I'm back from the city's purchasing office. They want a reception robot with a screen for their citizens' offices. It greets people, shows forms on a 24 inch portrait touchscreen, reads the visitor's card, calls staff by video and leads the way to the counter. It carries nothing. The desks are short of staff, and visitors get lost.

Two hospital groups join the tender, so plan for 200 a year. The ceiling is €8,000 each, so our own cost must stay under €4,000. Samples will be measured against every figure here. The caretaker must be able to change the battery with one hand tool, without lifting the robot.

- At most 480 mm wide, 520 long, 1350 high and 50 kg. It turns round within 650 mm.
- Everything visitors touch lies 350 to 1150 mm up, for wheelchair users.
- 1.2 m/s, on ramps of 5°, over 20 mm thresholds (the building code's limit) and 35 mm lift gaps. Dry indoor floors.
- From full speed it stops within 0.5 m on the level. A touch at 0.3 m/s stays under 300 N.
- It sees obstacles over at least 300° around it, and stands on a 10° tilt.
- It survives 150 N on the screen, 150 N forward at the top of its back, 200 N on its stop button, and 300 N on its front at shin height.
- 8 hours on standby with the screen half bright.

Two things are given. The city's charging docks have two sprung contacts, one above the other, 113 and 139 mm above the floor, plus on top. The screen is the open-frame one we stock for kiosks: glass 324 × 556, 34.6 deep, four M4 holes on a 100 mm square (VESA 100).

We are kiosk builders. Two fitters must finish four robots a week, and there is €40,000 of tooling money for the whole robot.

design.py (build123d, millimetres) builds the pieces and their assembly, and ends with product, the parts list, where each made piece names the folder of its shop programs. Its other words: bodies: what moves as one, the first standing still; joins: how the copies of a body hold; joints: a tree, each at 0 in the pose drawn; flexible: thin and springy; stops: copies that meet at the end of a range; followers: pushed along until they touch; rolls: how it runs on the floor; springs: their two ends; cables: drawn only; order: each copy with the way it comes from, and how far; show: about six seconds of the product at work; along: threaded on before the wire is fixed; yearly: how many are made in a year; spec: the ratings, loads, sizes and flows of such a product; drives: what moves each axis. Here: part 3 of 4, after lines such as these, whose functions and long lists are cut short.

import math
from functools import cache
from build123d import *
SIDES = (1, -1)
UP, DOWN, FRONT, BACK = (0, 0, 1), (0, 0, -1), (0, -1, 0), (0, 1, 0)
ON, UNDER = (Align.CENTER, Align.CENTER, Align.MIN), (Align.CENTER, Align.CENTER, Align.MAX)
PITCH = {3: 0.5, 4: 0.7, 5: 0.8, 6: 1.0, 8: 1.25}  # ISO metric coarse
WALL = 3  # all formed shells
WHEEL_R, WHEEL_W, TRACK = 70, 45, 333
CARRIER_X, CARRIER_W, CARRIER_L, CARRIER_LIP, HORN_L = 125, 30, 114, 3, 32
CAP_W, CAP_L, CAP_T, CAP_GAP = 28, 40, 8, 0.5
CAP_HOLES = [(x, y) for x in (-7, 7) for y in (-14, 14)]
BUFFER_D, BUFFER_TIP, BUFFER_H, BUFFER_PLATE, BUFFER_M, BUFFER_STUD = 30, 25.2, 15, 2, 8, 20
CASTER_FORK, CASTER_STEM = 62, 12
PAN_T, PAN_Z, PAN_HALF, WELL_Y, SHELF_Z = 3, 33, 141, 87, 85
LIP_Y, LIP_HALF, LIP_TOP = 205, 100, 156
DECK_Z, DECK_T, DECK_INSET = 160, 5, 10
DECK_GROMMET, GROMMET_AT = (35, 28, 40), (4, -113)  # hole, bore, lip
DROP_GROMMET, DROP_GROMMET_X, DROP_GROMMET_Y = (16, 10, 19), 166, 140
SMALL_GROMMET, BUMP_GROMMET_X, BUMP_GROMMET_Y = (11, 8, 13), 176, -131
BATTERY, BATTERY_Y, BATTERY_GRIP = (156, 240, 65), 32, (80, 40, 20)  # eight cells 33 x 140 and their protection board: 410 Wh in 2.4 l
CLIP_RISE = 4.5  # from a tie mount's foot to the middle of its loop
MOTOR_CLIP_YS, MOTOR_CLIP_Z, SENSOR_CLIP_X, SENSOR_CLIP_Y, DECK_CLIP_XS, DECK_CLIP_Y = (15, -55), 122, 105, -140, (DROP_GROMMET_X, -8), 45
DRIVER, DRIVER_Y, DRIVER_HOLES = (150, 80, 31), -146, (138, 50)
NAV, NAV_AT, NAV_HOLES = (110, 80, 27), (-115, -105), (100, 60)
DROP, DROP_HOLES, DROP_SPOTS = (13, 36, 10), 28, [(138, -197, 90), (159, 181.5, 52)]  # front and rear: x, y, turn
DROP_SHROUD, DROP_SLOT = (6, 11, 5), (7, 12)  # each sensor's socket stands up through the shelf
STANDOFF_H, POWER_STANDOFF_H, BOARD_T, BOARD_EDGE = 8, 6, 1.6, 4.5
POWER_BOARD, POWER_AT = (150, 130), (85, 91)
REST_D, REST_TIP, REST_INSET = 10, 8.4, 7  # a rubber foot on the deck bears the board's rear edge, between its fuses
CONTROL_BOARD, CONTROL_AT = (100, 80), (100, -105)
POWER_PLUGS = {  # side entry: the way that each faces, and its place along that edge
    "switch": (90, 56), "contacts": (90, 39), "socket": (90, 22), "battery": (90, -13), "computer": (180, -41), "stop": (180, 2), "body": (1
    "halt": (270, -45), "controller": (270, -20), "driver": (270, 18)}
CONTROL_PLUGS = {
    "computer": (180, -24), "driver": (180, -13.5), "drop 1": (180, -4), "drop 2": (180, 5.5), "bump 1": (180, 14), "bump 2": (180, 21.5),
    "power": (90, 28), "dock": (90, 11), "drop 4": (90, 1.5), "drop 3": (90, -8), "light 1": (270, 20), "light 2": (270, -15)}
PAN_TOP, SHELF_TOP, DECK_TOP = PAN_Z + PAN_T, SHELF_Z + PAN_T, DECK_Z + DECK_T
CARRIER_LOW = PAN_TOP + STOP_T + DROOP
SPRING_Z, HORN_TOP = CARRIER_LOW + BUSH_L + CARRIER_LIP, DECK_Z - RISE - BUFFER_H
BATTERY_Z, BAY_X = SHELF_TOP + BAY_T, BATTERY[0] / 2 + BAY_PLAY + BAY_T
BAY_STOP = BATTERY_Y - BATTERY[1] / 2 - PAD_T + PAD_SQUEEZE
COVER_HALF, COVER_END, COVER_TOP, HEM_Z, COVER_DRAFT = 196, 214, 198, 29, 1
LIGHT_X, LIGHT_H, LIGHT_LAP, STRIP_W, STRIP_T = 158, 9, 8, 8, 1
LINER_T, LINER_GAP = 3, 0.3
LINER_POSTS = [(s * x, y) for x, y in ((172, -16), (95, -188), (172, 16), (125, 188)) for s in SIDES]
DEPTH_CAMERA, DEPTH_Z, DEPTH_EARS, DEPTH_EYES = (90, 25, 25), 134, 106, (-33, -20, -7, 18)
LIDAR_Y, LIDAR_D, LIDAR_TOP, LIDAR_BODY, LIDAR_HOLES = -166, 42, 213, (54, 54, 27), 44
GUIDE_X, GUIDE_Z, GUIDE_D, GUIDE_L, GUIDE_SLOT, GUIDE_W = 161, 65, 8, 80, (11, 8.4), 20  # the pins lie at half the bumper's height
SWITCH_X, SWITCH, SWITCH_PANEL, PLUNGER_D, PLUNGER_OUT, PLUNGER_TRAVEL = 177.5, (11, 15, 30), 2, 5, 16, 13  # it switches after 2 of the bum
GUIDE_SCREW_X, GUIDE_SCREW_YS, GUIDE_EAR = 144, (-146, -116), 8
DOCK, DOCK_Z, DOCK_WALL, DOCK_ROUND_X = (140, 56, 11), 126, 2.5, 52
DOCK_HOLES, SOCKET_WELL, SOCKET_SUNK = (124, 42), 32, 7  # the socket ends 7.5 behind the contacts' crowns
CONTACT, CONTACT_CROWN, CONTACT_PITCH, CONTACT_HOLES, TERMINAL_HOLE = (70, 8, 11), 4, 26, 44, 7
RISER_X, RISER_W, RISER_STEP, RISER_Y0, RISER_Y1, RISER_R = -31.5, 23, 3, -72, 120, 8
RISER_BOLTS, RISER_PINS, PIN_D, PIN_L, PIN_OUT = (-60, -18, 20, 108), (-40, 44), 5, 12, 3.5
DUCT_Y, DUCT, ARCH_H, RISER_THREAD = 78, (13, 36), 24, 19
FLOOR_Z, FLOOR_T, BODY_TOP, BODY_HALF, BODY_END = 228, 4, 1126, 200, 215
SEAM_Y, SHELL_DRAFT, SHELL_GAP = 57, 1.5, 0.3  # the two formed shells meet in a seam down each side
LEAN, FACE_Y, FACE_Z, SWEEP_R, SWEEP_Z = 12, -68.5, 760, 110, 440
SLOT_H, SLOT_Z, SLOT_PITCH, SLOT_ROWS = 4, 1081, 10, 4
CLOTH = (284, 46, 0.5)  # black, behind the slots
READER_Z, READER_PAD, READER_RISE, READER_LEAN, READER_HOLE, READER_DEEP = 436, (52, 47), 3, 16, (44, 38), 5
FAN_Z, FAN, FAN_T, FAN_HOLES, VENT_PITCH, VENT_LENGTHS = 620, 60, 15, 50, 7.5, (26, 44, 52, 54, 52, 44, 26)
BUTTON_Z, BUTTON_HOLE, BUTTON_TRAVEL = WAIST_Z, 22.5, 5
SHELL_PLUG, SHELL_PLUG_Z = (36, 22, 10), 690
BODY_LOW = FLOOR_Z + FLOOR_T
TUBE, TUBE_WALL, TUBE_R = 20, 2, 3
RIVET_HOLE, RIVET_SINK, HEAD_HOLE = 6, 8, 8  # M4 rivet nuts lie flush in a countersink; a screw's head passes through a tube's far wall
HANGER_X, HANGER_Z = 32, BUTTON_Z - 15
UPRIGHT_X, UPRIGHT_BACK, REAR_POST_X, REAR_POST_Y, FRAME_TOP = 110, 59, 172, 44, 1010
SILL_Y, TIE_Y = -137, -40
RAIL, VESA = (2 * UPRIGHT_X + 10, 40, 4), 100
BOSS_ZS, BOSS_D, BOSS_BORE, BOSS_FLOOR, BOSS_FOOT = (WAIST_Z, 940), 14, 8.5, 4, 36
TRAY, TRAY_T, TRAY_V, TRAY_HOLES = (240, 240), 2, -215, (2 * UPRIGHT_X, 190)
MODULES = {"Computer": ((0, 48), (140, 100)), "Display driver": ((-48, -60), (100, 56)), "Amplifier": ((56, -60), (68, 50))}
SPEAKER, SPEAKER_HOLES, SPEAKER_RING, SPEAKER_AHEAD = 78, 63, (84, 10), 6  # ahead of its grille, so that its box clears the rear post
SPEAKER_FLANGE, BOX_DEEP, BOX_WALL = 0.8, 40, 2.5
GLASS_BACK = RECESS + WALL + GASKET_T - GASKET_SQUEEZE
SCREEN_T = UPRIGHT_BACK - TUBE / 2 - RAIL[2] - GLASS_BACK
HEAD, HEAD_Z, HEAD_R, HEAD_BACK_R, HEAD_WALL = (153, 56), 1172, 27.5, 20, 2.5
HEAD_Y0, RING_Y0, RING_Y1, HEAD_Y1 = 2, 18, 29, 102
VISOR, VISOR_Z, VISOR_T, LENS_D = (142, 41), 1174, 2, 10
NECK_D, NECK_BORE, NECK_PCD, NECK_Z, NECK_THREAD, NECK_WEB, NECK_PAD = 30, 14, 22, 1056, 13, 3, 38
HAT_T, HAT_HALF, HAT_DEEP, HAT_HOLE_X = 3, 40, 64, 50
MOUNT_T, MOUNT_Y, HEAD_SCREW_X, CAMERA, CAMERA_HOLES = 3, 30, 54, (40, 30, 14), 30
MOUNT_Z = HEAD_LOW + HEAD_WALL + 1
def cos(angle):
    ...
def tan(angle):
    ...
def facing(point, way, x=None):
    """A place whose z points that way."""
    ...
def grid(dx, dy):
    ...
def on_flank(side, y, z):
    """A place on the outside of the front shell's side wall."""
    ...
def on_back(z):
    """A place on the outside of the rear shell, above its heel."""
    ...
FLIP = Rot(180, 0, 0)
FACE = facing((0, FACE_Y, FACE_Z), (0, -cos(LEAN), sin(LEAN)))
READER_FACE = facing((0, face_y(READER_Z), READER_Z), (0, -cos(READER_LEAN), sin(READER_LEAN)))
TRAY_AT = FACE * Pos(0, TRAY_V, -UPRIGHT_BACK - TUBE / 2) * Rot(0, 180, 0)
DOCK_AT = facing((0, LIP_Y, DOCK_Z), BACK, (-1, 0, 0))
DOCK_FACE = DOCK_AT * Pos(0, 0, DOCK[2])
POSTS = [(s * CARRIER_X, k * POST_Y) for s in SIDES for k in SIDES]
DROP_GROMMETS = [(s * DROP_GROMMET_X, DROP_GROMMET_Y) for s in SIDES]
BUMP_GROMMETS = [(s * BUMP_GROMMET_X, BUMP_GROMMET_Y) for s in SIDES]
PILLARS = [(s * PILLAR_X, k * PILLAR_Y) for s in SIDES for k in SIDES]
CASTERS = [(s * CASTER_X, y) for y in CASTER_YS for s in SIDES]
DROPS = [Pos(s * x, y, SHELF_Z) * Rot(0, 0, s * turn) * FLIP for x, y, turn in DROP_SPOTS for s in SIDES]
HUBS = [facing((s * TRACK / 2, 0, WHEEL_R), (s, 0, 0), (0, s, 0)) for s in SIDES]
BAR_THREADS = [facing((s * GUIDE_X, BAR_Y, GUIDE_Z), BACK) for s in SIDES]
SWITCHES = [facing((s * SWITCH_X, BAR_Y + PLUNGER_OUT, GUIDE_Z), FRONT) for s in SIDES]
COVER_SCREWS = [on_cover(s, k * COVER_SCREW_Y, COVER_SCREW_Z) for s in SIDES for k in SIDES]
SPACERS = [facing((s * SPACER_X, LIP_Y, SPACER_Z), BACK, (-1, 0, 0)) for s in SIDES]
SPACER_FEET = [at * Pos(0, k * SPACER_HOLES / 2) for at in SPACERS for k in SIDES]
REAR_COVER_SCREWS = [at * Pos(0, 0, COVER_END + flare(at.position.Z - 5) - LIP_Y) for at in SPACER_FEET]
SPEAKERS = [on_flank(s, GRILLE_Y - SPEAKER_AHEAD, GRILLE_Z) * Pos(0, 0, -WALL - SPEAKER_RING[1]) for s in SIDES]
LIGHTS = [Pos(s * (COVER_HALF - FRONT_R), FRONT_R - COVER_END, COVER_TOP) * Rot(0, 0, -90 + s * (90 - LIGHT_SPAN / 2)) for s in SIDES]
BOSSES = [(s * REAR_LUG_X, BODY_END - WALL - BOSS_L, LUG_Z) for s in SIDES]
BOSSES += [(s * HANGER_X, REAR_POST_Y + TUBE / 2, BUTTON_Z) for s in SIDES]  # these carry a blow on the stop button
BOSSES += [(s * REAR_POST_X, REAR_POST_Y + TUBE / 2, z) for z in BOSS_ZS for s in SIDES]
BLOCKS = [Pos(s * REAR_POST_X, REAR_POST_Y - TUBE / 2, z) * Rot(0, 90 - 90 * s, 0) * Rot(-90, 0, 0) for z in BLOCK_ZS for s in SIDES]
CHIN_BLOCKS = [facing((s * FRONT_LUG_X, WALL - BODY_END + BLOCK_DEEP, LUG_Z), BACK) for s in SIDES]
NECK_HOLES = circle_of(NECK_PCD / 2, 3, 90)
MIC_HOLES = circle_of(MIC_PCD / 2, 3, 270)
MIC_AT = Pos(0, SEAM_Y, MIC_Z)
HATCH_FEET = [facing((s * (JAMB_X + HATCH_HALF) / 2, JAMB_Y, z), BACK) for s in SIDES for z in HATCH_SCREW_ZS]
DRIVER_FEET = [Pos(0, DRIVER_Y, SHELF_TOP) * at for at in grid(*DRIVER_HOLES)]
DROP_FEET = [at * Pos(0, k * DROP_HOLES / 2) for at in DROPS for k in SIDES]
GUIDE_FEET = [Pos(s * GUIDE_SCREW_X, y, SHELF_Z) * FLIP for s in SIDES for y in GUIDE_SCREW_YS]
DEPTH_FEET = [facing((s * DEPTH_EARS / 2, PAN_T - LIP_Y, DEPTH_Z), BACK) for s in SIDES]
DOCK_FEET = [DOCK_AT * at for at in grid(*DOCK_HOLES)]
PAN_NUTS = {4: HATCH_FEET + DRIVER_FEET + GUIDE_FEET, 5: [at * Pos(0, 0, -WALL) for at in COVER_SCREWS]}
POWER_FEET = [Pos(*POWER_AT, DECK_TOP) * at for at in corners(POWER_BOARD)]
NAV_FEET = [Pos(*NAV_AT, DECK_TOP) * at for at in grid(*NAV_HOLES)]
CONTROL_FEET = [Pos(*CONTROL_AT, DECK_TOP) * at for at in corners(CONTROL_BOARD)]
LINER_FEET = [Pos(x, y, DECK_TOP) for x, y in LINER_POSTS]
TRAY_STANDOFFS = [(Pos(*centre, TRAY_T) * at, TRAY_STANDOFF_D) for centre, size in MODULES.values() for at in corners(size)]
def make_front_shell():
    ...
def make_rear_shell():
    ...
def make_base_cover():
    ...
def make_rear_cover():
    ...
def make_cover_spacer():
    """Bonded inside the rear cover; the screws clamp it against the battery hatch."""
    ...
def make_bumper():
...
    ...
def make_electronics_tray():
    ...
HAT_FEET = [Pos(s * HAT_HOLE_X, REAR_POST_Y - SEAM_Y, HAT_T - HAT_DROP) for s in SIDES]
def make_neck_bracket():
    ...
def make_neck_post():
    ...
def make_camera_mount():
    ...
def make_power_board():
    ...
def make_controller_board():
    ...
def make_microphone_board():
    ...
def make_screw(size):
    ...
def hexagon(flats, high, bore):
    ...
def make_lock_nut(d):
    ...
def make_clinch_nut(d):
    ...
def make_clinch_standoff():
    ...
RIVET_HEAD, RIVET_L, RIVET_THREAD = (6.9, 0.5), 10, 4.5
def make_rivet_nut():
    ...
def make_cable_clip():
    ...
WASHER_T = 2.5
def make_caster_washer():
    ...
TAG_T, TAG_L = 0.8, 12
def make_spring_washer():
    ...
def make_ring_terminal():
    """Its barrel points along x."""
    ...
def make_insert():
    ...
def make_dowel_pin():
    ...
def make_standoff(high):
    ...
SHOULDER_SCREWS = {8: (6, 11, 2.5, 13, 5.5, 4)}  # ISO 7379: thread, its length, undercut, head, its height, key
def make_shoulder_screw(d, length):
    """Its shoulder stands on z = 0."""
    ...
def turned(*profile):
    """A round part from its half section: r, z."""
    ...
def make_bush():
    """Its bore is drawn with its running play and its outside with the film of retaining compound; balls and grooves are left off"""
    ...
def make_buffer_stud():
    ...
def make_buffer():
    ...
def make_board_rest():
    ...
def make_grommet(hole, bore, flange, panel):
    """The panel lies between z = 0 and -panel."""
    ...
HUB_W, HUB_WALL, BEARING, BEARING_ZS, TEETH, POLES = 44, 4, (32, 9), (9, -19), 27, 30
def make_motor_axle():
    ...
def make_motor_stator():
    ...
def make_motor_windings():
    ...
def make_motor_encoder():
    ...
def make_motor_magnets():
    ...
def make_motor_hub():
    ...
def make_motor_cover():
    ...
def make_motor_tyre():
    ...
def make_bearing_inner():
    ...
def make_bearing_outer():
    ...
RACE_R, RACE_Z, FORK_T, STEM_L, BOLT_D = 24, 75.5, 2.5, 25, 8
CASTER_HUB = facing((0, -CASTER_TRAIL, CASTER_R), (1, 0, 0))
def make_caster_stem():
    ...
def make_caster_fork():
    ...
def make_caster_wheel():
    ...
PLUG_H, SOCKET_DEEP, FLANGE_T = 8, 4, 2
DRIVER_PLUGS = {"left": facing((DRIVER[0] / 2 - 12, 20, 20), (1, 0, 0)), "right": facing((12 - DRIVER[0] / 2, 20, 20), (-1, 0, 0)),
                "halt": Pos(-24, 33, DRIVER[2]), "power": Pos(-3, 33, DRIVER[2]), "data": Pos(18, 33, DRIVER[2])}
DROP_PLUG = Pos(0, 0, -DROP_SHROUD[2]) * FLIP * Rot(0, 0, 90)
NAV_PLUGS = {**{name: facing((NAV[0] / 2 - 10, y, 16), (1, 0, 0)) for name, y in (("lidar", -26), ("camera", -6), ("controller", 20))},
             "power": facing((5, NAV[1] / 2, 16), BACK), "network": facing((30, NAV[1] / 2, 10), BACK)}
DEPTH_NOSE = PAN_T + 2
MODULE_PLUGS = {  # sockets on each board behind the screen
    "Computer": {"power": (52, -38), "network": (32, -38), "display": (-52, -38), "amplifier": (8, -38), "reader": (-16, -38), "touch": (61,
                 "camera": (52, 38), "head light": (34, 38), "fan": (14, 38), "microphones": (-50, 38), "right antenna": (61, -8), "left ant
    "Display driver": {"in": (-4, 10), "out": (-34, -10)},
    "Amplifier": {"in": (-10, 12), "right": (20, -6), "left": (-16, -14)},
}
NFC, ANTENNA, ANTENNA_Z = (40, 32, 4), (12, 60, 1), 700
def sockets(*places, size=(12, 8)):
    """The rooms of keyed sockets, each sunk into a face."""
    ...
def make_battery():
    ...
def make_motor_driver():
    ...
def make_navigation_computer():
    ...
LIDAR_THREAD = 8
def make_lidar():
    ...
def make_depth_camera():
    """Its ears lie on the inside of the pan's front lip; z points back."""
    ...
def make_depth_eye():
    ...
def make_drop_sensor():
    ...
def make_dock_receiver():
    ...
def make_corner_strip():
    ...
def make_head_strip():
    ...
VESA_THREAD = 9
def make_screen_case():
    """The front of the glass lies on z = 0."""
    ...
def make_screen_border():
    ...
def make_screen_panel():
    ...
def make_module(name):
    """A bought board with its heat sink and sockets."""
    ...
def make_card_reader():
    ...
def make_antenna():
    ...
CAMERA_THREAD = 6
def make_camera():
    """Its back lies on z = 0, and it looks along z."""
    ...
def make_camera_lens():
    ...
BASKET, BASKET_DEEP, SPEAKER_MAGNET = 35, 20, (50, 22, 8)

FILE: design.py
@cache
def make_speaker_frame():
    foot, pole, back = SPEAKER_MAGNET[0] / 2 + 3, SPEAKER_MAGNET[1] / 2 - 2, -BASKET_DEEP - 3 - SPEAKER_MAGNET[2]
    with BuildPart() as frame:
        add(turned((0, back - 3), (foot - 4, back - 3), (foot - 4, back), (pole, back), (pole, -BASKET_DEEP - 3), (foot - 4, -BASKET_DEEP - 3), (foot - 4, -BASKET_DEEP),
                   (foot, -BASKET_DEEP), (BASKET + 0.9, 0), (BASKET + 0.9, SPEAKER_FLANGE), (BASKET, SPEAKER_FLANGE), (foot - 0.9, SPEAKER_FLANGE - BASKET_DEEP), (0, SPEAKER_FLANGE - BASKET_DEEP)))
        with Locations((0, 0, -BASKET_DEEP / 2)):
            with PolarLocations((BASKET + foot) / 2, 4):
                Box(12, 30, BASKET_DEEP / 2, mode=Mode.SUBTRACT)
        with BuildSketch():
            RectangleRounded(SPEAKER, SPEAKER, 9)
            Circle(BASKET, mode=Mode.SUBTRACT)
            with Locations(*grid(SPEAKER_HOLES, SPEAKER_HOLES)):
                Circle(2, mode=Mode.SUBTRACT)
        extrude(amount=SPEAKER_FLANGE)
        with Locations(*[(s * 3, 5 - foot, -BASKET_DEEP - 1) for s in SIDES]):  # solder tags
            Box(2.4, 10, 0.5, align=(Align.CENTER, Align.MAX, Align.MAX))
    return frame.part


@cache
def make_speaker_magnet():
    outer, inner, high = SPEAKER_MAGNET[0] / 2, SPEAKER_MAGNET[1] / 2, -BASKET_DEEP - 3
    return turned((inner, high), (inner, high - SPEAKER_MAGNET[2]), (outer, high - SPEAKER_MAGNET[2]), (outer, high))


@cache
def make_speaker_cone():
    line = [(0, 6.7 - BASKET_DEEP), (5, 5.8 - BASKET_DEEP), (9.6, 3.3 - BASKET_DEEP), (BASKET - 6.7, SPEAKER_FLANGE), (BASKET - 3.6, 3), (BASKET - 0.5, SPEAKER_FLANGE), (BASKET + 3.5, SPEAKER_FLANGE)]
    return turned(*line, *[(r, z + 0.5) for r, z in line[::-1]])


FAN_BORE, FAN_HUB, FAN_ARM = 57, 29, 2.4


def make_fan_frame():
    """Its outlet lies on z = 0."""
    with BuildPart() as frame:
        with BuildSketch():
            RectangleRounded(FAN, FAN, 4.2)
            Circle(FAN_BORE / 2, mode=Mode.SUBTRACT)
            with Locations(*grid(FAN_HOLES, FAN_HOLES)):
                Circle(2.15, mode=Mode.SUBTRACT)
        extrude(amount=FAN_T)
        Cylinder(FAN_HUB / 2, FAN_ARM, align=ON)
        with PolarLocations((FAN_BORE + FAN_HUB) / 4, 3, -90):
            Box((FAN_BORE - FAN_HUB) / 2 + 2, 3.8, FAN_ARM, align=ON)
    return frame.part


def make_fan_rotor():
    low, high = FAN_ARM + 0.4, FAN_T - 0.5
    with BuildPart() as rotor:
        with Locations((0, 0, (low + high) / 2)):
            with PolarLocations((FAN_BORE + FAN_HUB) / 4, 7):
                Box((FAN_BORE - FAN_HUB) / 2 + 6, 15, 1, rotation=(40, 0, 0))
            Cylinder(FAN_BORE / 2 - 0.8, high - low, mode=Mode.INTERSECT)
            Cylinder(FAN_HUB / 2, high - low)
    return rotor.part


BUTTON_D, BUTTON_COLLAR, BUTTON_NECK, BUTTON_DEEP = 22, (29.5, 11), 13, 47


def make_button_body():
    r, high = BUTTON_COLLAR[0] / 2, BUTTON_COLLAR[1]
    return turned((0, -BUTTON_NECK), (BUTTON_D / 2, -BUTTON_NECK), (BUTTON_D / 2, 0), (r, 0), (r, high - 1), (r - 1, high), (9.15, high),
                  (9.15, high - BUTTON_TRAVEL - 0.8), (0, high - BUTTON_TRAVEL - 0.8))


def make_button_head():
    with BuildPart() as head:
        with Locations((0, 0, 20)):
            Cylinder(20, 19, align=ON)
        fillet(head.edges().group_by(Axis.Z)[-1], 9.5)
        fillet(head.edges().group_by(Axis.Z)[0], 1.5)
        with Locations((0, 0, BUTTON_COLLAR[1] - 0.8)):
            Cylinder(9, 20, align=ON)
    return head.part


def make_button_nut():
    with BuildPart() as nut:
        add(sleeve(29, BUTTON_D, 6))
        with PolarLocations(14.5, 12):
            Hole(1.45)
    return nut.part


def make_button_contacts():
    with BuildPart() as contacts:
        with BuildSketch(Plane.XY.offset(-BUTTON_NECK)):
            RectangleRounded(BUTTON_COLLAR[0], BUTTON_COLLAR[0], 2)
        extrude(amount=-6)
        with Locations(*[(s * 5, 0, -BUTTON_DEEP) for s in SIDES]):
            Box(9.7, 38, BUTTON_DEEP - BUTTON_NECK - 6, align=ON)
        with Locations(*[at * Pos(0, 0, 8 - BUTTON_DEEP) for at in grid(10, 38)]):  # screw terminals
            Box(4.5, 12, 4.5, mode=Mode.SUBTRACT)
    return contacts.part


SWITCH_PLUG = Pos(0, 0, -SWITCH[2]) * FLIP


@cache
def make_bump_switch():
    """Its flange lies on z = 0, and its plunger points along z."""
    width, high, deep = SWITCH
    with BuildPart() as case:
        Box(width, high, deep, align=UNDER)
        Box(width + 1.6, high + 3, 1.5, align=ON)
        with BuildSketch(Plane.YZ):  # sprung wings that snap behind the panel
            for s in SIDES:
                Polygon(*[(s * high / 2, -SWITCH_PANEL), (s * high / 2, -12), (s * (high / 2 + 0.7), -SWITCH_PANEL)][::s], align=None)
        extrude(amount=2.5, both=True)
        Cylinder(PLUNGER_D / 2 + 0.05, 2 * (PLUNGER_TRAVEL + 4.2), mode=Mode.SUBTRACT)
        add(sockets(SWITCH_PLUG, size=(6, 8)), mode=Mode.SUBTRACT)
    return case.part


@cache
def make_bump_plunger():
    with BuildPart() as plunger:
        with Locations((0, 0, PLUNGER_OUT)):
            Cylinder(PLUNGER_D / 2, PLUNGER_OUT + 4, align=UNDER)
        fillet(plunger.edges().group_by(Axis.Z)[-1], 1.5)
    return plunger.part


SHELL_PLUG_ENDS = {(side, name): facing((side * SHELL_PLUG[0] / 2, y, SHELL_PLUG[2] / 2), (side, 0, 0)) for side in SIDES for name, y in (("stop", 5), ("fan", -5))}


def make_shell_plug():
    """Both halves as mated, with the latch on top"""
    with BuildPart() as plug:
        Box(*SHELL_PLUG, align=ON)
        with Locations((0, 0, SHELL_PLUG[2])):
            Box(SHELL_PLUG[0] / 2, 5, 2, align=ON)
        add(sockets(*SHELL_PLUG_ENDS.values(), size=(7, 5)), mode=Mode.SUBTRACT)
    return plug.part


ROCKER_R, ROCKER_TIP, ROCKER_DEEP = 9.6, 10, 25


def make_main_switch():
    with BuildPart() as body:
        add(turned((0, -17), (11.35, -17), (11.35, 0), (13, 0), (13, 1.2), (12, 2.2), (0, 2.2)))
        with BuildSketch(Plane.XZ):  # sprung wings that snap behind the panel
            for s in SIDES:
                Polygon(*[(s * 10.4, -DOCK_WALL), (s * 10.4, -16), (s * 11.1, -16), (s * 12, -DOCK_WALL)][::s], align=None)
        extrude(amount=2.5, both=True)
        Sphere(ROCKER_R + 0.2, mode=Mode.SUBTRACT)
        with Locations(*[at * Pos(0, 0, -ROCKER_DEEP) for at in grid(8, 7)]):  # 4.8 mm tabs, two to a pole
            Box(4.8, 0.8, 8.5, align=ON)
    return body.part


def make_main_rocker():
    with BuildPart() as rocker:
        with Locations(Rot(ROCKER_TIP, 0, 0)):
            Sphere(ROCKER_R)
            with Locations((0, 0, -ROCKER_R / 2)):
                Box(2 * ROCKER_R, 2 * ROCKER_R, ROCKER_R, align=UNDER, mode=Mode.SUBTRACT)
            for side, align in ((1, Align.MIN), (-1, Align.MAX)):
                with Locations(Pos(0, 0, 2) * Rot(side * ROCKER_TIP, 0, 0)):
                    Box(3 * ROCKER_R, 3 * ROCKER_R, 2 * ROCKER_R, align=(Align.CENTER, align, Align.MIN), mode=Mode.SUBTRACT)
    return rocker.part


SOCKET_D, SOCKET_FRONT, SOCKET_BACK = 20, 13, 13.5


def make_charge_socket():
    """GX20: the panel's back lies on its flange, z = 0."""
    r = SOCKET_D / 2
    with BuildPart() as socket:
        add(turned((0, -8.5), (r, -8.5), (r, -2.5), (12, -2.5), (12, 0), (r, 0), (r, SOCKET_FRONT - 0.4), (r - 0.4, SOCKET_FRONT), (8.5, SOCKET_FRONT), (8.5, 1), (0, 1)))
        with Locations(*[(s * 5.5, 0, -SOCKET_BACK) for s in SIDES]):
            Cylinder(1.25, SOCKET_BACK + SOCKET_FRONT - 2, align=ON)
    return socket.part


def make_socket_nut():
    return hexagon(23, 2, SOCKET_D)


# ---- Where each copy stands ----


CARRIERS = [Pos(s * CARRIER_X, 0, 0) for s in SIDES]
CAPS = [at * Pos(0, 0, CAP_SEAT) for at in CARRIERS]
ON_FLOOR = [Pos(*at) for at in CASTERS]
POWER_PLACE, CONTROL_PLACE = Pos(*POWER_AT, DECK_TOP + POWER_STANDOFF_H), Pos(*CONTROL_AT, DECK_TOP + STANDOFF_H)
BATTERY_AT, DRIVER_AT, NAV_PLACE, LIDAR_AT = Pos(0, BATTERY_Y, BATTERY_Z), Pos(0, DRIVER_Y, SHELF_TOP), Pos(*NAV_AT, DECK_TOP), Pos(0, LIDAR_Y, DECK_TOP)
DEPTH_AT = facing((0, PAN_T - LIP_Y, DEPTH_Z), BACK)
DOCK_BACK = DOCK_FACE * Pos(0, 0, -DOCK_WALL)
ROCKER_AT, SOCKET_AT = DOCK_FACE * Pos(DOCK_ROUND_X, 0), DOCK_BACK * Pos(-DOCK_ROUND_X, 0, -SOCKET_SUNK)
SCREEN_AT = FACE * Pos(0, 0, -GLASS_BACK)
RAIL_Z = TUBE / 2 - UPRIGHT_BACK
MODULE_AT = {name: TRAY_AT * Pos(*centre, TRAY_T + STANDOFF_H) for name, (centre, _) in MODULES.items()}
HAT_AT = Pos(0, SEAM_Y, NECK_Z)
SPEAKER_AT = [at * Pos(0, 0, -SPEAKER_FLANGE) for at in SPEAKERS]
CLOTH_AT = FACE * Pos(0, (SLOT_Z - (SLOT_ROWS - 1) * SLOT_PITCH / 2 - FACE_Z) / cos(LEAN), -WALL - CLOTH[2])
READER_AT = READER_FACE * Pos(0, 1.5, -READER_DEEP) * FLIP
FAN_AT, BUTTON_AT = on_back(FAN_Z) * Pos(0, 0, -WALL) * Rot(0, 180, 0), on_back(BUTTON_Z)
SHELL_PLUG_AT = on_back(SHELL_PLUG_Z) * Pos(0, 0, -WALL) * Rot(0, 180, 0)
TERMINALS = [DOCK_FACE * Pos(0, s * CONTACT_PITCH / 2) * Rot(0, 180, 0) for s in SIDES]
CAMERA_AT = facing((0, MOUNT_Y, VISOR_Z), FRONT)
WELLS = [facing(at, BACK, (-1, 0, 0)) for at in BOSSES]
SILL_Z = BODY_LOW + TUBE / 2


def raised(places, z):
    return [at * Pos(0, 0, z) for at in places]


def under(places):
    return [at * FLIP for at in places]


def level(points, z):
    return [Pos(*at, z) for at in points]

AT = {
    "Caster": ON_FLOOR,
    "Caster wheel": [at * CASTER_HUB for at in ON_FLOOR],
    "Caster washer": level(CASTERS, SHELF_TOP),
    "Caster nut": level(CASTERS, SHELF_TOP + WASHER_T),
    "Small clinch nut": under(raised(PAN_NUTS[4], -PAN_T)),
    "Large clinch nut": under(raised(PAN_NUTS[5] + SPACER_FEET, -PAN_T)),
    "Cable clip": [*[facing((s * BAY_X, y, MOTOR_CLIP_Z), (s, 0, 0)) for s in SIDES for y in MOTOR_CLIP_YS], *[Pos(s * SENSOR_CLIP_X, SENSOR_CLIP_Y, DECK_Z) * FLIP for s in SIDES],
                   *[facing((x, DECK_CLIP_Y, DECK_TOP), UP, BACK) for x in DECK_CLIP_XS], facing((0, REAR_POST_Y + TUBE / 2, FRAME_TOP + TUBE / 2), BACK, UP)],
    "Guide post": level(POSTS, PAN_TOP),
    "Deck pillar": level(PILLARS, SHELF_TOP),
    "Bush": level(POSTS, CARRIER_LOW),
    "Buffer": under(raised(CARRIERS, HORN_TOP)),
    "Stop washer": level(POSTS, PAN_TOP),
    "Wheel spring": level(POSTS, SPRING_Z),
    "Motor bearing": [at * Pos(0, 0, z) for at in HUBS for z in BEARING_ZS],
    "Bumper pin": BAR_THREADS,
    "Depth eye": [DEPTH_AT * Pos(x, 0, -DEPTH_NOSE) for x in DEPTH_EYES],
    "Drop grommet": level(DROP_GROMMETS, DECK_TOP),
    "Bump grommet": level(BUMP_GROMMETS, SHELF_TOP),
    "Charging contact": [DOCK_FACE * Pos(0, s * CONTACT_PITCH / 2) for s in SIDES],
    "Dowel pin": [Pos(RISER_X, y, FLOOR_Z - PIN_SEAT) for y in RISER_PINS],
    "Rear post": [Pos(s * REAR_POST_X, REAR_POST_Y, BODY_LOW) for s in SIDES],
    "Top tube": [facing((-REAR_POST_X - TUBE / 2, REAR_POST_Y, FRAME_TOP + TUBE / 2), (1, 0, 0))],
    "Rear sill": [facing((TUBE / 2 - REAR_POST_X, REAR_POST_Y, SILL_Z), (1, 0, 0))],
    "Side sill": [facing((s * UPRIGHT_X, SILL_Y, SILL_Z), BACK) for s in SIDES],
    "Floor tie": [facing((TUBE / 2 - UPRIGHT_X, TIE_Y, SILL_Z), (1, 0, 0))],
    "Front lug": [Pos(at.position.X, at.position.Y + TUBE / 2, BODY_LOW) for at in CHIN_BLOCKS],
    "Rear lug": [Pos(x, y - TUBE / 2, BODY_LOW) for x, y, _ in BOSSES[:2]],
    "Button hanger": [Pos(s * HANGER_X, REAR_POST_Y, HANGER_Z) for s in SIDES],
    "Rivet nut": raised(TRAY_FEET + WELLS + [HAT_AT * at for at in raised(HAT_FEET, -HAT_T)], (RIVET_HEAD[0] - RIVET_SINK) / 2),
    "Screen rail": [FACE * Pos(0, s * VESA / 2, RAIL_Z) for s in SIDES],
    "Antenna": [on_flank(s, 0, ANTENNA_Z) * Pos(0, 0, -WALL) for s in SIDES],
    "Insert": BLOCKS + CHIN_BLOCKS,
    "Fan nut": [FAN_AT * at * Pos(0, 0, FAN_T) for at in grid(FAN_HOLES, FAN_HOLES)],
    "Power standoff": POWER_FEET,
    "Base standoff": CONTROL_FEET,
    "Tray standoff": raised([TRAY_AT * at for at, _ in TRAY_STANDOFFS], -TRAY_T),
    "Terminal post": TERMINALS,
    "Ring terminal": raised(TERMINALS, STANDOFF_H),
    "Spring washer": raised(TERMINALS, STANDOFF_H + TAG_T),
}
# Post, deck, cap, riser and floor screws, the buffers and the bumper pins go in with medium threadlocker.
SCREWS = {  # size, places
    "Post screw": ("ISO7380 M6x16", under(level(POSTS, PAN_Z) + level(PILLARS, SHELF_Z))),
    "Deck screw": ("ISO7380 M6x16", level(POSTS + PILLARS, DECK_TOP)),
    "Cap screw": ("ISO4762 M5x20", [cap * Pos(*at, -CAP_T) * FLIP for cap in CAPS for at in CAP_HOLES]),
    "Hatch screw": ("ISO4762 M4x10", raised(HATCH_FEET, PAN_T)),
    "Driver screw": ("ISO4762 M4x8", raised(DRIVER_FEET, FLANGE_T)),
    "Computer screw": ("ISO4762 M4x8", raised(NAV_FEET, FLANGE_T)),
    "Base board screw": ("ISO7045 M3x6", raised(POWER_FEET, POWER_STANDOFF_H + BOARD_T) + raised(CONTROL_FEET, STANDOFF_H + BOARD_T)),
    "Drop sensor screw": ("ISO4762 M3x14", raised(DROP_FEET, DROP[2])),
    "Depth camera screw": ("ISO4762 M3x6", raised(DEPTH_FEET, FLANGE_T)),
    "Lidar screw": ("ISO4762 M3x10", LIDAR_FEET),
    "Guide screw": ("ISO4762 M4x16", raised(GUIDE_FEET, GUIDE_EAR)),
    "Terminal screw": ("ISO7045 M3x6", raised(AT["Spring washer"], TAG_T)),
    "Contact screw": ("ISO7045 M3x6", [at * Pos(s * CONTACT_HOLES / 2, 0, -DOCK_WALL) * FLIP for at in AT["Charging contact"] for s in SIDES]),
    "Panel screw": ("ISO4762 M3x12", raised(DOCK_FEET, DOCK[2] - 4)),
    "Cover screw": ("ISO7380 M5x10", COVER_SCREWS),
    "Rear cover screw": ("ISO7380 M5x16", REAR_COVER_SCREWS),
    "Liner screw": ("ISO10642 M3x8", level(LINER_POSTS, COVER_TOP)),
    "Riser screw": ("ISO7380 M6x20", [Pos(RISER_X, y, DECK_Z) * FLIP for y in RISER_BOLTS]),
    "Floor screw": ("ISO4762 M6x20", [Pos(RISER_X, y, BODY_LOW) for y in RISER_BOLTS]),
    "Screen screw": ("ISO4762 M4x10", [FACE * Pos(0, 0, RAIL_Z) * at * FLIP for at in grid(VESA, VESA)]),
    "Tray screw": ("ISO4762 M4x16", raised(TRAY_FEET, TRAY_T)),
    "Tray board screw": ("ISO7045 M3x6", raised(AT["Tray standoff"], TRAY_T + STANDOFF_H + BOARD_T)),
    "Microphone screw": ("TAPPING 2.9x9.5", under([MIC_AT * at for at in MIC_HOLES])),
    "Bracket screw": ("ISO4762 M4x16", [HAT_AT * at for at in HAT_FEET]),
    "Neck post screw": ("ISO4762 M4x12", [HAT_AT * at * Pos(0, 0, -HAT_T) * FLIP for at in NECK_HOLES]),
    "Speaker screw": ("TAPPING 3.5x13", [at * hole * Pos(0, 0, -BOSS_FLOOR) * FLIP for at in SPEAKER_AT for hole in grid(SPEAKER_HOLES, SPEAKER_HOLES)]),
    "Front shell screw": ("ISO4762 M4x10", raised(AT["Insert"], TUBE_WALL)),
    "Rear shell screw": ("ISO4762 M4x16", raised(WELLS, BOSS_FLOOR)),
    "Fan screw": ("ISO7380 M4x25", [on_back(FAN_Z) * at * Pos(0, 0, 0.25) for at in grid(FAN_HOLES, FAN_HOLES)]),
    "Neck screw": ("ISO4762 M4x16", [Pos(0, SEAM_Y, MOUNT_Z + MOUNT_T) * at for at in NECK_HOLES]),
    "Camera screw": ("ISO4762 M3x8", [CAMERA_AT * Pos(s * CAMERA_HOLES / 2, 0, -MOUNT_T) * FLIP for s in SIDES]),
    "Head screw": ("TAPPING 2.9x16", [facing((s * HEAD_SCREW_X, MOUNT_Y + MOUNT_T + BOSS_FLOOR, HEAD_Z), BACK) for s in SIDES]),
}


def screws(name):
    size, places = SCREWS[name]
    return [at * make_screw(size) for at in places]


# ---- Cable ways ----

BEND = 3.6  # radius of a cable's bends, in diameters
ON_DECK, UNDER_DECK, ON_POWER = DECK_TOP + STANDOFF_H + BOARD_T + 3, DECK_Z - 10, DECK_TOP + POWER_STANDOFF_H + BOARD_T + 3.5
TIED_ON, TIED_UNDER = DECK_TOP + CLIP_RISE, DECK_Z - CLIP_RISE


def lead(d, colour, *points, starts_on=None):
    """A cable along straight runs and round bends; its first run and bend may ride on a moving body."""
    points = [p.position if isinstance(p, Location) else Vector(p) for p in points]
    ways = [(b - a).normalized() for a, b in zip(points, points[1:])]
    through = [(points[0], ways[0])]
    for p, a, b in zip(points[1:], ways, ways[1:]):
        reach = BEND * d * tan(a.get_angle(b) / 2)
        through += [(p - a * reach, a), (p + b * reach, b)] if reach > 0.1 else []
    through.append((points[-1], ways[-1]))
    return {"d": d, "finish": f"{colour} rubber", "through": [[starts_on if starts_on and k < 3 else "frame", listed(p), listed(way)] for k, (p, way) in enumerate(through)]}


def listed(vector):
    return [round(v, 3) + 0 for v in vector]


def plugged(socket, run):
    """From the floor of a socket straight out."""
    return [socket * Pos(0, 0, -SOCKET_DEEP), socket * Pos(0, 0, run)]


def board_mouth(size, angle, along):
    return Rot(0, 0, angle) * Pos(size[angle != 180] / 2, along)


def power_mouth(name):
    return board_mouth(POWER_BOARD, *POWER_PLUGS[name])


def control_mouth(name):
    return board_mouth(CONTROL_BOARD, *CONTROL_PLUGS[name])


def power_plug(name, run, aside=0):
    """From inside the socket straight out."""
    mouth = Pos(*POWER_AT, ON_POWER) * power_mouth(name)
    return [mouth * Pos(-6, aside), mouth * Pos(run, aside)]


def control_plug(name, run=14):
    mouth = Pos(*CONTROL_AT, ON_DECK) * control_mouth(name)
    return [mouth * Pos(run, 0), mouth * Pos(-4, 0)]


def module_plug(module, name, run):
    return plugged(MODULE_AT[module] * Pos(*MODULE_PLUGS[module][name], BOARD_T + PLUG_H), run)


def to_computer(name, run):
    return module_plug("Computer", name, run)[::-1]


def to_nav(name, run):
    return plugged(NAV_PLACE * NAV_PLUGS[name], run)[::-1]


def grommet(dx, dy, low=UNDER_DECK, high=ON_DECK):
    return [(GROMMET_AT[0] + dx, GROMMET_AT[1] + dy, z) for z in (low, high)]


def to_driver(name, run):
    return plugged(DRIVER_AT * DRIVER_PLUGS[name], run)[::-1]


def duct(dy, low, high):
    return [(RISER_X, DUCT_Y + dy, z) for z in (low, high)]


def motor_lead(k, name):
    """Out of the hollow axle, round a loop that takes up the carrier's travel, and through two ties on the battery tray."""
    low, high, plug = SIDES[k] * (BAY_X + 6), SIDES[k] * (BAY_X + CLIP_RISE), to_driver(name, 24)
    return lead(7, "black", HUBS[k] * Pos(0, 0, -6), (low, 0, WHEEL_R), (low, 58, WHEEL_R), (high, 58, MOTOR_CLIP_Z), (high, MOTOR_CLIP_YS[1] - 10, MOTOR_CLIP_Z),
                plug[0].position + Vector(0, 32, 0), *plug, starts_on=f"{name} carrier")


def under_the_deck(k, dy, spot):
    """The leads of the front sensors rise through the shelf at once, and run inward through a tie under the deck."""
    return [*[(SIDES[k] * (SENSOR_CLIP_X + dx), SENSOR_CLIP_Y + dy, TIED_UNDER) for dx in (18, -25)], *grommet(*spot)]


def drop_rise(k, z):
    return plugged(DROPS[k] * DROP_PLUG, z - SHELF_Z - DROP_SHROUD[2])


def front_drop_lead(k, spot):
    return lead(3, "grey", *drop_rise(k, TIED_UNDER), *under_the_deck(k, -2, spot), *control_plug(f"drop {k + 1}"))


def bump_lead(k, spot):
    return lead(2.5, "grey", plugged(SWITCHES[k] * SWITCH_PLUG, 0)[0], *[(*BUMP_GROMMETS[k], z) for z in (GUIDE_Z, TIED_UNDER)], *under_the_deck(k, 2, spot), *control_plug(f"bump {k + 1}"))


def along_the_deck(k, dx, name):
    """Forward through a tie on the deck, and on to the controller."""
    plug = control_plug(name)
    return [*[(DECK_CLIP_XS[k] + dx, DECK_CLIP_Y + dy, TIED_ON) for dy in (55, dx - 22)], (plug[0].position.X, -22, TIED_ON), *plug]


def rear_drop_lead(k):
    round_the_riser = [(DECK_CLIP_XS[k] + 2, RISER_Y1 + 6, DECK_TOP + 8)] * k
    return lead(3, "grey", *drop_rise(k + 2, UNDER_DECK), *[(*DROP_GROMMETS[k], z) for z in (UNDER_DECK, DECK_TOP + 8)], *round_the_riser, *along_the_deck(k, 2 * k, f"drop {k + 3}"))


def panel_lead(d, colour, name, *start, aside=0):
    """From the charging panel forward, up through the deck's notch, and into the rear edge of the power board."""
    plug = power_plug(name, BEND * d - 1.5, aside)
    x, _, z = start[-1].position
    return lead(d, colour, *start, (x, plug[1].position.Y, z), *plug[::-1])


def strip_end(k):
    return [LIGHTS[k] * Pos(r, 0, -LINER_T - 1 - STRIP_W / 2) for r in (45, STRIP_R)]


def contact_lead(k, colour):
    return panel_lead(3.5, colour, "contacts", *[AT["Ring terminal"][k] * Pos(x, 0, TAG_T / 2) for x in (TAG_L, CONTACT_HOLES / 2 + 3)], aside=SIDES[k] * 2.5)


def shell_plug(side, name, run):
    return plugged(SHELL_PLUG_AT * SHELL_PLUG_ENDS[side, name], run)


def speaker_lead(k, name, pole, colour):
    tag = (SPEAKER_AT[k] * Pos(3 * pole, -33, -BASKET_DEEP - 1.25)).position
    plug, x = [at * Pos(2 * pole, 0) for at in module_plug("Amplifier", name, 22)], SIDES[k] * 70 - 2 * pole
    return lead(2, colour, *plug, (x, tag.Y, 380), (x, tag.Y, 275), (tag.X, tag.Y, 275), tag)


def down_the_neck(x, z):
    return [(x, SEAM_Y + 0.5, z), (x, SEAM_Y + 0.5, FRAME_TOP - 12)]


if __name__ == "__main__":
    assembly = Compound(children=[
        Location() * make_chassis_pan(),  # Chassis pan-1
        *[at * make_clinch_nut(4) for at in AT["Small clinch nut"]],  # Small clinch nut
        *[at * make_clinch_nut(5) for at in AT["Large clinch nut"]],  # Large clinch nut
        *[at * make_cable_clip() for at in AT["Cable clip"]],  # Cable clip
        *[at * make_caster_stem() for at in AT["Caster"]],  # Caster stem
        *[at * make_caster_fork() for at in AT["Caster"]],  # Caster fork
        *[at * make_caster_wheel() for at in AT["Caster wheel"]],  # Caster wheel
        *[at * make_caster_washer() for at in AT["Caster washer"]],  # Caster washer
        *[at * make_lock_nut(12) for at in AT["Caster nut"]],  # Caster nut
        *[at * make_guide_post() for at in AT["Guide post"]],  # Guide post
        *[at * make_deck_pillar() for at in AT["Deck pillar"]],  # Deck pillar
        *[at * make_wheel_carrier() for at in CARRIERS],  # Wheel carrier
        *[at * make_axle_cap() for at in CAPS],  # Axle cap
        *[at * make_bush() for at in AT["Bush"]],  # Bush
        *[at * make_buffer_stud() for at in AT["Buffer"]],  # Buffer stud
        *[at * make_buffer() for at in AT["Buffer"]],  # Buffer
        *[at * make_stop_washer() for at in AT["Stop washer"]],  # Stop washer
        *[at * make_wheel_spring() for at in AT["Wheel spring"]],  # Wheel spring
        *[at * make_motor_axle() for at in HUBS],  # Motor axle
        *[at * make_motor_stator() for at in HUBS],  # Motor stator
        *[at * make_motor_windings() for at in HUBS],  # Motor windings
        *[at * make_motor_encoder() for at in HUBS],  # Motor encoder
        *[at * make_motor_magnets() for at in HUBS],  # Motor magnets
        *[at * make_motor_hub() for at in HUBS],  # Motor hub
        *[at * make_motor_cover() for at in HUBS],  # Motor cover
        *[at * make_motor_tyre() for at in HUBS],  # Motor tyre
        *[at * make_bearing_inner() for at in AT["Motor bearing"]],  # Bearing inner
        *[at * make_bearing_outer() for at in AT["Motor bearing"]],  # Bearing outer
        BATTERY_AT * make_battery(),  # Battery-1
        facing((0, BAY_STOP, BATTERY_Z + BATTERY[2] / 2), BACK) * make_battery_pad(),  # Battery pad-1
        Location() * make_battery_tray(),  # Battery tray-1
        Location() * make_battery_hatch(),  # Battery hatch-1
        DRIVER_AT * make_motor_driver(),  # Motor driver-1
        POWER_PLACE * make_power_board(),  # Power board-1
        Pos(*POWER_AT, DECK_TOP) * power_mouth("battery") * Pos(-REST_INSET, 0) * FLIP * make_board_rest(),  # Board rest-1
        DEPTH_AT * make_depth_camera(),  # Depth camera-1
        *[at * make_depth_eye() for at in AT["Depth eye"]],  # Depth eye
        *[at * make_drop_sensor() for at in DROPS],  # Drop sensor
        *[at * make_grommet(*SMALL_GROMMET, PAN_T) for at in AT["Bump grommet"]],  # Bump grommet
        Location() * make_deck(),  # Deck-1
        Pos(*GROMMET_AT, DECK_TOP) * make_grommet(*DECK_GROMMET, DECK_T),  # Deck grommet-1
        *[at * make_grommet(*DROP_GROMMET, DECK_T) for at in AT["Drop grommet"]],  # Drop grommet
        CONTROL_PLACE * make_controller_board(),  # Controller board-1
        NAV_PLACE * make_navigation_computer(),  # Navigation computer-1
        LIDAR_AT * make_lidar(),  # Lidar-1
        *[at * make_standoff(POWER_STANDOFF_H) for at in AT["Power standoff"]],  # Power standoff
        *[at * make_standoff(STANDOFF_H) for at in AT["Base standoff"]],  # Base standoff
        *[at * make_standoff(COVER_TOP - LINER_T - DECK_TOP) for at in LINER_FEET],  # Liner standoff
        Location() * make_base_cover(),  # Base cover-1
        Location() * make_rear_cover(),  # Rear cover-1
        *[at * make_cover_spacer() for at in SPACERS],  # Cover spacer
        Location() * make_panel_frame(),  # Panel frame-1
        Location() * make_sensor_panel(),  # Sensor panel-1
        *[at * make_corner_light() for at in LIGHTS],  # Corner light
        *[at * make_corner_strip() for at in LIGHTS],  # Corner strip
        Location() * make_slot_liner(),  # Slot liner-1
        Location() * make_rear_slot_liner(),  # Rear slot liner-1
        Location() * make_bumper(),  # Bumper-1
        Location() * make_bumper_bar(),  # Bumper bar-1
        Location() * make_bumper_guide(),  # Bumper guide-1
        Location() * make_right_bumper_guide(),  # Right bumper guide-1
        *[at * make_shoulder_screw(GUIDE_D, GUIDE_L) for at in AT["Bumper pin"]],  # Bumper pin
        *[at * make_bumper_spring() for at in AT["Bumper pin"]],  # Bumper spring
        *[at * make_bump_switch() for at in SWITCHES],  # Bump switch
        *[at * make_bump_plunger() for at in SWITCHES],  # Bump plunger
        DOCK_AT * make_charging_panel(),  # Charging panel-1
        *[at * make_charging_contact() for at in AT["Charging contact"]],  # Charging contact
        *[at * make_standoff(STANDOFF_H) for at in AT["Terminal post"]],  # Terminal post
        *[at * make_ring_terminal() for at in AT["Ring terminal"]],  # Ring terminal
        *[at * make_spring_washer() for at in AT["Spring washer"]],  # Spring washer
        DOCK_BACK * make_dock_receiver(),  # Dock receiver-1
        ROCKER_AT * make_main_switch(),  # Main switch-1
        ROCKER_AT * make_main_rocker(),  # Main rocker-1
        SOCKET_AT * make_charge_socket(),  # Charge socket-1
        SOCKET_AT * Pos(0, 0, DOCK_WALL) * make_socket_nut(),  # Socket nut-1
        Location() * make_riser(),  # Riser-1
        *[at * make_dowel_pin() for at in AT["Dowel pin"]],  # Dowel pin
        Location() * make_body_floor(),  # Body floor-1
        *[at * make_upright() for at in UPRIGHTS],  # Upright
        *[at * make_rear_post() for at in AT["Rear post"]],  # Rear post
        *[at * make_top_tube() for at in AT["Top tube"]],  # Top tube
        *[at * make_rear_sill() for at in AT["Rear sill"]],  # Rear sill
        *[at * make_side_sill() for at in AT["Side sill"]],  # Side sill
        *[at * make_floor_tie() for at in AT["Floor tie"]],  # Floor tie
        *[at * make_front_lug() for at in AT["Front lug"]],  # Front lug
        *[at * make_rear_lug() for at in AT["Rear lug"]],  # Rear lug
        *[at * make_button_hanger() for at in AT["Button hanger"]],  # Button hanger
        *[at * make_rivet_nut() for at in AT["Rivet nut"]],  # Rivet nut
        *[at * make_screen_rail() for at in AT["Screen rail"]],  # Screen rail
        SCREEN_AT * make_screen_case(),  # Screen case-1
        SCREEN_AT * make_screen_border(),  # Screen border-1
        SCREEN_AT * make_screen_panel(),  # Screen panel-1
        SCREEN_AT * make_screen_gasket(),  # Screen gasket-1
        TRAY_AT * make_electronics_tray(),  # Electronics tray-1
        *[at * make_clinch_standoff() for at in AT["Tray standoff"]],  # Tray standoff
        MODULE_AT["Computer"] * make_module("Computer"),  # Computer-1
        MODULE_AT["Display driver"] * make_module("Display driver"),  # Display driver-1
        MODULE_AT["Amplifier"] * make_module("Amplifier"),  # Amplifier-1
        HAT_AT * make_neck_bracket(),  # Neck bracket-1
        HAT_AT * make_grommet(*SMALL_GROMMET, HAT_T),  # Neck grommet-1
        HAT_AT * make_neck_post(),  # Neck post-1
        MIC_AT * make_microphone_board(),  # Microphone board-1
        MIC_AT * Pos(0, 0, BOARD_T) * make_microphone_gasket(),  # Microphone gasket-1
        Location() * make_front_shell(),  # Front shell-1
        *[at * make_side_block() for at in BLOCKS],  # Side block
        *[at * make_chin_block() for at in CHIN_BLOCKS],  # Chin block
        *[at * make_insert() for at in AT["Insert"]],  # Insert
        *[at * make_speaker_ring() for at in SPEAKERS],  # Speaker ring
        *[at * make_speaker_frame() for at in SPEAKER_AT],  # Speaker frame
        *[at * make_speaker_magnet() for at in SPEAKER_AT],  # Speaker magnet
        *[at * make_speaker_cone() for at in SPEAKER_AT],  # Speaker cone
        *[at * make_speaker_box() for at in SPEAKERS],  # Speaker box
        CLOTH_AT * make_grille_cloth(),  # Grille cloth-1
        Location() * make_reader_pad(),  # Reader pad-1
        READER_AT * make_card_reader(),  # Card reader-1
        *[at * make_antenna() for at in AT["Antenna"]],  # Antenna
        Location() * make_rear_shell(),  # Rear shell-1
        *[at * make_short_boss() for at in WELLS[:6]],  # Short boss
        *[at * make_long_boss() for at in WELLS[6:]],  # Long boss
        FAN_AT * make_fan_frame(),  # Fan frame-1
        FAN_AT * make_fan_rotor(),  # Fan rotor-1
        *[at * make_lock_nut(4) for at in AT["Fan nut"]],  # Fan nut
        BUTTON_AT * make_button_body(),  # Button body-1
        BUTTON_AT * make_button_head(),  # Button head-1
        BUTTON_AT * Pos(0, 0, -WALL) * FLIP * make_button_nut(),  # Button nut-1
        BUTTON_AT * make_button_contacts(),  # Button contacts-1
        SHELL_PLUG_AT * make_shell_plug(),  # Shell plug-1
        Location() * make_neck(),  # Neck-1
        Location() * make_camera_mount(),  # Camera mount-1
        CAMERA_AT * make_camera(),  # Camera-1
        CAMERA_AT * make_camera_lens(),  # Camera lens-1
        Location() * make_head_back(),  # Head back-1
        Location() * make_light_ring(),  # Light ring-1
        Location() * make_head_strip(),  # Head strip-1
        Location() * make_head_front(),  # Head front-1
        facing((0, HEAD_Y0 + VISOR_T, VISOR_Z), FRONT) * make_head_window(),  # Head window-1
        *screws("Post screw"),  # Post screw
        *screws("Deck screw"),  # Deck screw
        *screws("Cap screw"),  # Cap screw
        *screws("Hatch screw"),  # Hatch screw
        *screws("Driver screw"),  # Driver screw
        *screws("Computer screw"),  # Computer screw
        *screws("Base board screw"),  # Base board screw
        *screws("Drop sensor screw"),  # Drop sensor screw
        *screws("Depth camera screw"),  # Depth camera screw
        *screws("Lidar screw"),  # Lidar screw
        *screws("Guide screw"),  # Guide screw
        *screws("Terminal screw"),  # Terminal screw
        *screws("Contact screw"),  # Contact screw
        *screws("Panel screw"),  # Panel screw
        *screws("Cover screw"),  # Cover screw
        *screws("Rear cover screw"),  # Rear cover screw
        *screws("Liner screw"),  # Liner screw
        *screws("Riser screw"),  # Riser screw
        *screws("Floor screw"),  # Floor screw
        *screws("Screen screw"),  # Screen screw
        *screws("Tray screw"),  # Tray screw

        *screws("Tray board screw"),  # Tray board screw
        *screws("Microphone screw"),  # Microphone screw
        *screws("Bracket screw"),  # Bracket screw
        *screws("Neck post screw"),  # Neck post screw
        *screws("Speaker screw"),  # Speaker screw
        *screws("Front shell screw"),  # Front shell screw
        *screws("Rear shell screw"),  # Rear shell screw
        *screws("Fan screw"),  # Fan screw
        *screws("Neck screw"),  # Neck screw
        *screws("Camera screw"),  # Camera screw
        *screws("Head screw"),  # Head screw
    ])

WHITE, BLACK, CYAN = "#f2f0e8 paint", "black plastic", "#3fe0e6 plastic"
STEEL, ALUMINIUM, SHEET = "mild steel S235", "aluminium 6061-T6", "aluminium 5052-H32"
MADE = {  # material, finish
    **dict.fromkeys(["Front shell", "Rear shell", "Base cover", "Rear cover", "Bumper"], ("ABS", WHITE)),
    **dict.fromkeys(["Neck", "Head front", "Head back"], ("PA12", WHITE)),
    **dict.fromkeys(["Panel frame", "Charging panel"], ("PA12", BLACK)),
    **dict.fromkeys(["Side block", "Chin block", "Short boss", "Long boss", "Speaker ring", "Speaker box", "Cover spacer", "Bumper guide", "Right bumper guide"], ("PA12", "white plastic")),
    **dict.fromkeys(["Corner light", "Light ring"], ("resin", CYAN)),
    **dict.fromkeys(["Chassis pan", "Battery tray", "Battery hatch", "Body floor", "Screen rail", *TUBES], (STEEL, "black paint")),
    **dict.fromkeys(["Deck", "Neck bracket"], (STEEL, "zinc steel")),
    **dict.fromkeys(["Wheel carrier", "Axle cap", "Deck pillar", "Neck post", "Bumper bar"], (ALUMINIUM, "aluminium")),
    **dict.fromkeys(["Electronics tray", "Camera mount"], (SHEET, "aluminium")),
    **dict.fromkeys(["Wheel spring", "Bumper spring"], ("spring steel", "steel")),
    **dict.fromkeys(["Battery pad", "Screen gasket", "Microphone gasket"], ("foam", "black foam")),
    **dict.fromkeys(["Power board", "Controller board", "Microphone board"], ("FR4", "green plastic")),
    **dict.fromkeys(["Slot liner", "Rear slot liner"], ("ABS", BLACK)),
    "Sensor panel": ("PC", BLACK), "Head window": ("acrylic", BLACK), "Reader pad": ("resin", "#5aa9a2 plastic"),
    "Riser": (ALUMINIUM, "black anodised"), "Guide post": ("hardened shaft steel", "steel"), "Stop washer": ("rubber EPDM", "black rubber"),
    "Charging contact": ("brass C260", "nickel"), "Grille cloth": ("fabric", "black fabric"),
}


def thread(d, at, start, end, male=False, pitch=None):
    return {"male": male, "d": d, "pitch": pitch or PITCH[d], "from": listed((at * Pos(0, 0, start)).position), "to": listed((at * Pos(0, 0, end)).position)}


def standoff_threads(high):
    return [thread(3, Pos(), -0.75, -6, True), thread(3, Pos(), high, max(high - 6, 1))]


def shoulder_thread(d, pitch):
    m, reach, undercut = SHOULDER_SCREWS[d][:3]
    return [thread(m, Pos(), -undercut, -reach, True, pitch)]


BOUGHT = {  # unit: {part: (material, finish, grams[, threads])}
    "hub servo motor 5.5 inch, brushless, direct drive, 24 V 150 W, 4 N m, with Hall sensors and 1024-line encoder": {
        "Motor axle": ("steel", "steel", 103), "Motor stator": ("electrical steel", "dark grey paint", 480), "Motor windings": ("copper", "copper", 300),
        "Motor encoder": ("FR4", "green plastic", 6), "Motor magnets": ("neodymium", "nickel", 98), "Motor hub": ("steel", "dark grey paint", 605),
        "Motor cover": ("aluminium", "dark grey paint", 97), "Motor tyre": ("rubber", "#a9a9b0 rubber", 320),
        "Bearing inner": ("bearing steel", "steel", 10), "Bearing outer": ("bearing steel", "steel", 20)},
    "swivel castor 65 x 43, M12 x 25 stem, polyurethane wheel on ball bearings, 60 kg": {
        "Caster stem": ("steel", "zinc steel", 138, [thread(CASTER_STEM, Pos(), SHELF_Z, SHELF_Z + STEM_L, True, 1.75)]),
        "Caster fork": ("steel", "zinc steel", 190), "Caster wheel": ("polyurethane", "#a9a9b0 rubber", 160)},
    "battery pack LiFePO4 25.6 V 16 Ah, 30 A, with protection board, thermistor and sunk handle": {"Battery": ("lithium cells", "blue plastic", 3500)},
    "two-channel servo driver 24 V, 2 x 15 A, 30 A peak, CAN, with a 12 V quick-stop input": {"Motor driver": ("aluminium", "dark grey paint", 430)},
    "fanless navigation computer 12 V 10 W": {"Navigation computer": ("aluminium", "aluminium", 380)},
    "lidar 905 nm, 25 m, 5 V 2 W, USB": {"Lidar": ("pc", BLACK, 150, [thread(3, at, 0, LIDAR_THREAD) for at in grid(LIDAR_HOLES, LIDAR_HOLES)])},
    "depth camera 79 x 63 degrees, 5 V 2 W, USB": {"Depth camera": ("aluminium", "black paint", 75), "Depth eye": ("glass", "#b9bcc4 plastic", 0.2)},
    "infrared drop sensor 5 V 0.1 W, with socket": {"Drop sensor": ("abs", BLACK, 5)},
    "infrared docking receiver 5 V 0.05 W, with socket": {"Dock receiver": ("pc", "#401018 plastic", 3)},
    "LED strip 8 mm, cyan, 12 V 0.5 W, self-adhesive": {"Corner strip": ("polyimide", "white plastic", 1)},
    "LED strip 8 mm, cyan, 12 V 1.5 W, self-adhesive": {"Head strip": ("polyimide", "white plastic", 4)},
    "open-frame touchscreen 24 inch, 1920 x 1080, 12 V 18 W, VESA 100": {
        "Screen case": ("steel", "dark grey paint", 3600, [thread(4, at, -SCREEN_T, VESA_THREAD - SCREEN_T) for at in grid(VESA, VESA)]),
        "Screen border": ("aluminium", "black paint", 160), "Screen panel": ("glass", "#2a0a66 plastic", 1190)},
    "single-board computer 12 V 8 W, with Wi-Fi and switched 12 V outputs": {"Computer": ("FR4", "green plastic", 160)},
    "display driver board 12 V 2 W, HDMI to LVDS": {"Display driver": ("FR4", "green plastic", 50)},
    "class D amplifier board 12 V, 2 x 10 W": {"Amplifier": ("FR4", "blue plastic", 35)},
    "NFC card reader module 5 V 0.3 W": {"Card reader": ("FR4", "blue plastic", 6)},
    "flat Wi-Fi antenna, self-adhesive": {"Antenna": ("polyimide", BLACK, 2)},
    "HD camera module 1080p, 5 V 1 W, USB": {"Camera": ("abs", BLACK, 25, [thread(3, Pos(s * CAMERA_HOLES / 2, 0), 0, CAMERA_THREAD) for s in SIDES]), "Camera lens": ("glass", "#14149c plastic", 1)},
    "full-range loudspeaker 78 x 78 x 34, 4 ohm, 10 W": {"Speaker frame": ("zinc steel", "zinc steel", 112), "Speaker magnet": ("hard ferrite", "black ferrite", 62), "Speaker cone": ("paper", "black paper", 3)},
    "axial fan 60 x 60 x 15, 12 V, 28 m3/h": {"Fan frame": ("pbt, glass-filled", BLACK, 24), "Fan rotor": ("pbt, glass-filled", "dark grey plastic", 17)},
    "emergency stop mushroom button 22 mm, latching, twist release, 2 NC": {
        "Button body": ("pa6", BLACK, 14, [thread(BUTTON_D, Pos(), -BUTTON_NECK, -0.5, True, 1.5)]), "Button head": ("pa6", "red plastic", 14),
        "Button nut": ("pa6", "grey plastic", 4, [thread(BUTTON_D, Pos(), 0, 6, pitch=1.5)]), "Button contacts": ("pa6", "grey plastic", 28)},
    "snap-in plunger door switch 11 x 15 x 30, long stroke, 1 A, with socket": {"Bump switch": ("pbt", BLACK, 4), "Bump plunger": ("acetal", "white plastic", 0.4)},
    "keyed wire-to-wire plug and socket, 6 poles, 3 A, on a self-adhesive mount": {"Shell plug": ("pa6", BLACK, 7)},
    "round rocker switch, hole 23, two poles, on-off, 16 A 250 V": {"Main switch": ("pa6", BLACK, 6), "Main rocker": ("pc", BLACK, 2.5)},
    "charging socket GX20, 2 pins, 10 A": {
        "Charge socket": ("zinc alloy", "nickel", 19, [thread(SOCKET_D, Pos(), 0, SOCKET_FRONT, True, 1)]), "Socket nut": ("brass", "nickel", 2.4, [thread(SOCKET_D, Pos(), 0, 2, pitch=1)])},
    "linear ball bush 12 x 21 x 57, long, 657 N": {"Bush": ("bearing steel", "steel", 80)},
    "rubber foot with stud 30 x 15, M8 x 20, 40 kg": {  # it gives 1.6 under 400 N
        "Buffer stud": ("zinc steel", "zinc steel", 16.27, [thread(BUFFER_M, Pos(), 0, BUFFER_STUD, True)]), "Buffer": ("rubber", "black rubber", 9.36)},
    "shoulder screw 8 x 80, M6, ISO 7379, 12.9": {"Bumper pin": ("alloy steel 12.9", "blackened steel", 39, shoulder_thread(GUIDE_D, 1))},
    "bare crimp ring lug for M3, 1.5 mm2": {"Ring terminal": ("copper", "tin", 0.7)},
    "spring lock washer M3, DIN 127 B, 3.1 x 6.2 x 0.8": {"Spring washer": ("spring steel", "zinc steel", 0.14)},
    "brass standoff M3 x 6, male-female": {"Power standoff": ("brass", "brass", 1.4, standoff_threads(POWER_STANDOFF_H))},
    "brass standoff M3 x 8, male-female": dict.fromkeys(["Base standoff", "Terminal post"], ("brass", "brass", 1.8, standoff_threads(STANDOFF_H))),
    "brass standoff M3 x 30, male-female": {"Liner standoff": ("brass", "brass", 6.7, standoff_threads(COVER_TOP - LINER_T - DECK_TOP))},
    "rubber grommet for a 35 mm hole, 35 x 28, 5 mm panel": {"Deck grommet": ("rubber", "black rubber", 5)},
    "rubber grommet for a 16 mm hole, 16 x 10, 5 mm panel": {"Drop grommet": ("rubber", "black rubber", 1.5)},
    "rubber grommet for an 11 mm hole, 11 x 8, 3 mm panel": dict.fromkeys(["Neck grommet", "Bump grommet"], ("rubber", "black rubber", 0.5)),
    "blind rivet nut M4, reduced head, sheet 0.5-3, steel": {"Rivet nut": ("zinc steel", "zinc steel", 1.1, [thread(4, Pos(), RIVET_THREAD - RIVET_L, -RIVET_L)])},
    "self-adhesive tie mount 12 x 12, with its tie": {"Cable clip": ("pa6", "white plastic", 0.4)},
}
STANDARD = {"Caster washer": "ISO7089 M12", "Caster nut": "ISO7040 M12", "Fan nut": "ISO10511 M4", "Insert": "INSERT M4x8", "Dowel pin": "ISO2338 5x12",
            "Small clinch nut": "CLINCH M4", "Large clinch nut": "CLINCH M5", "Tray standoff": "STANDOFF M3x10", "Board rest": "FOOT 10x6",
            **{name: size for name, (size, _) in SCREWS.items()}}
HANDS = ("left", "right")  # the robot's own; left is +x
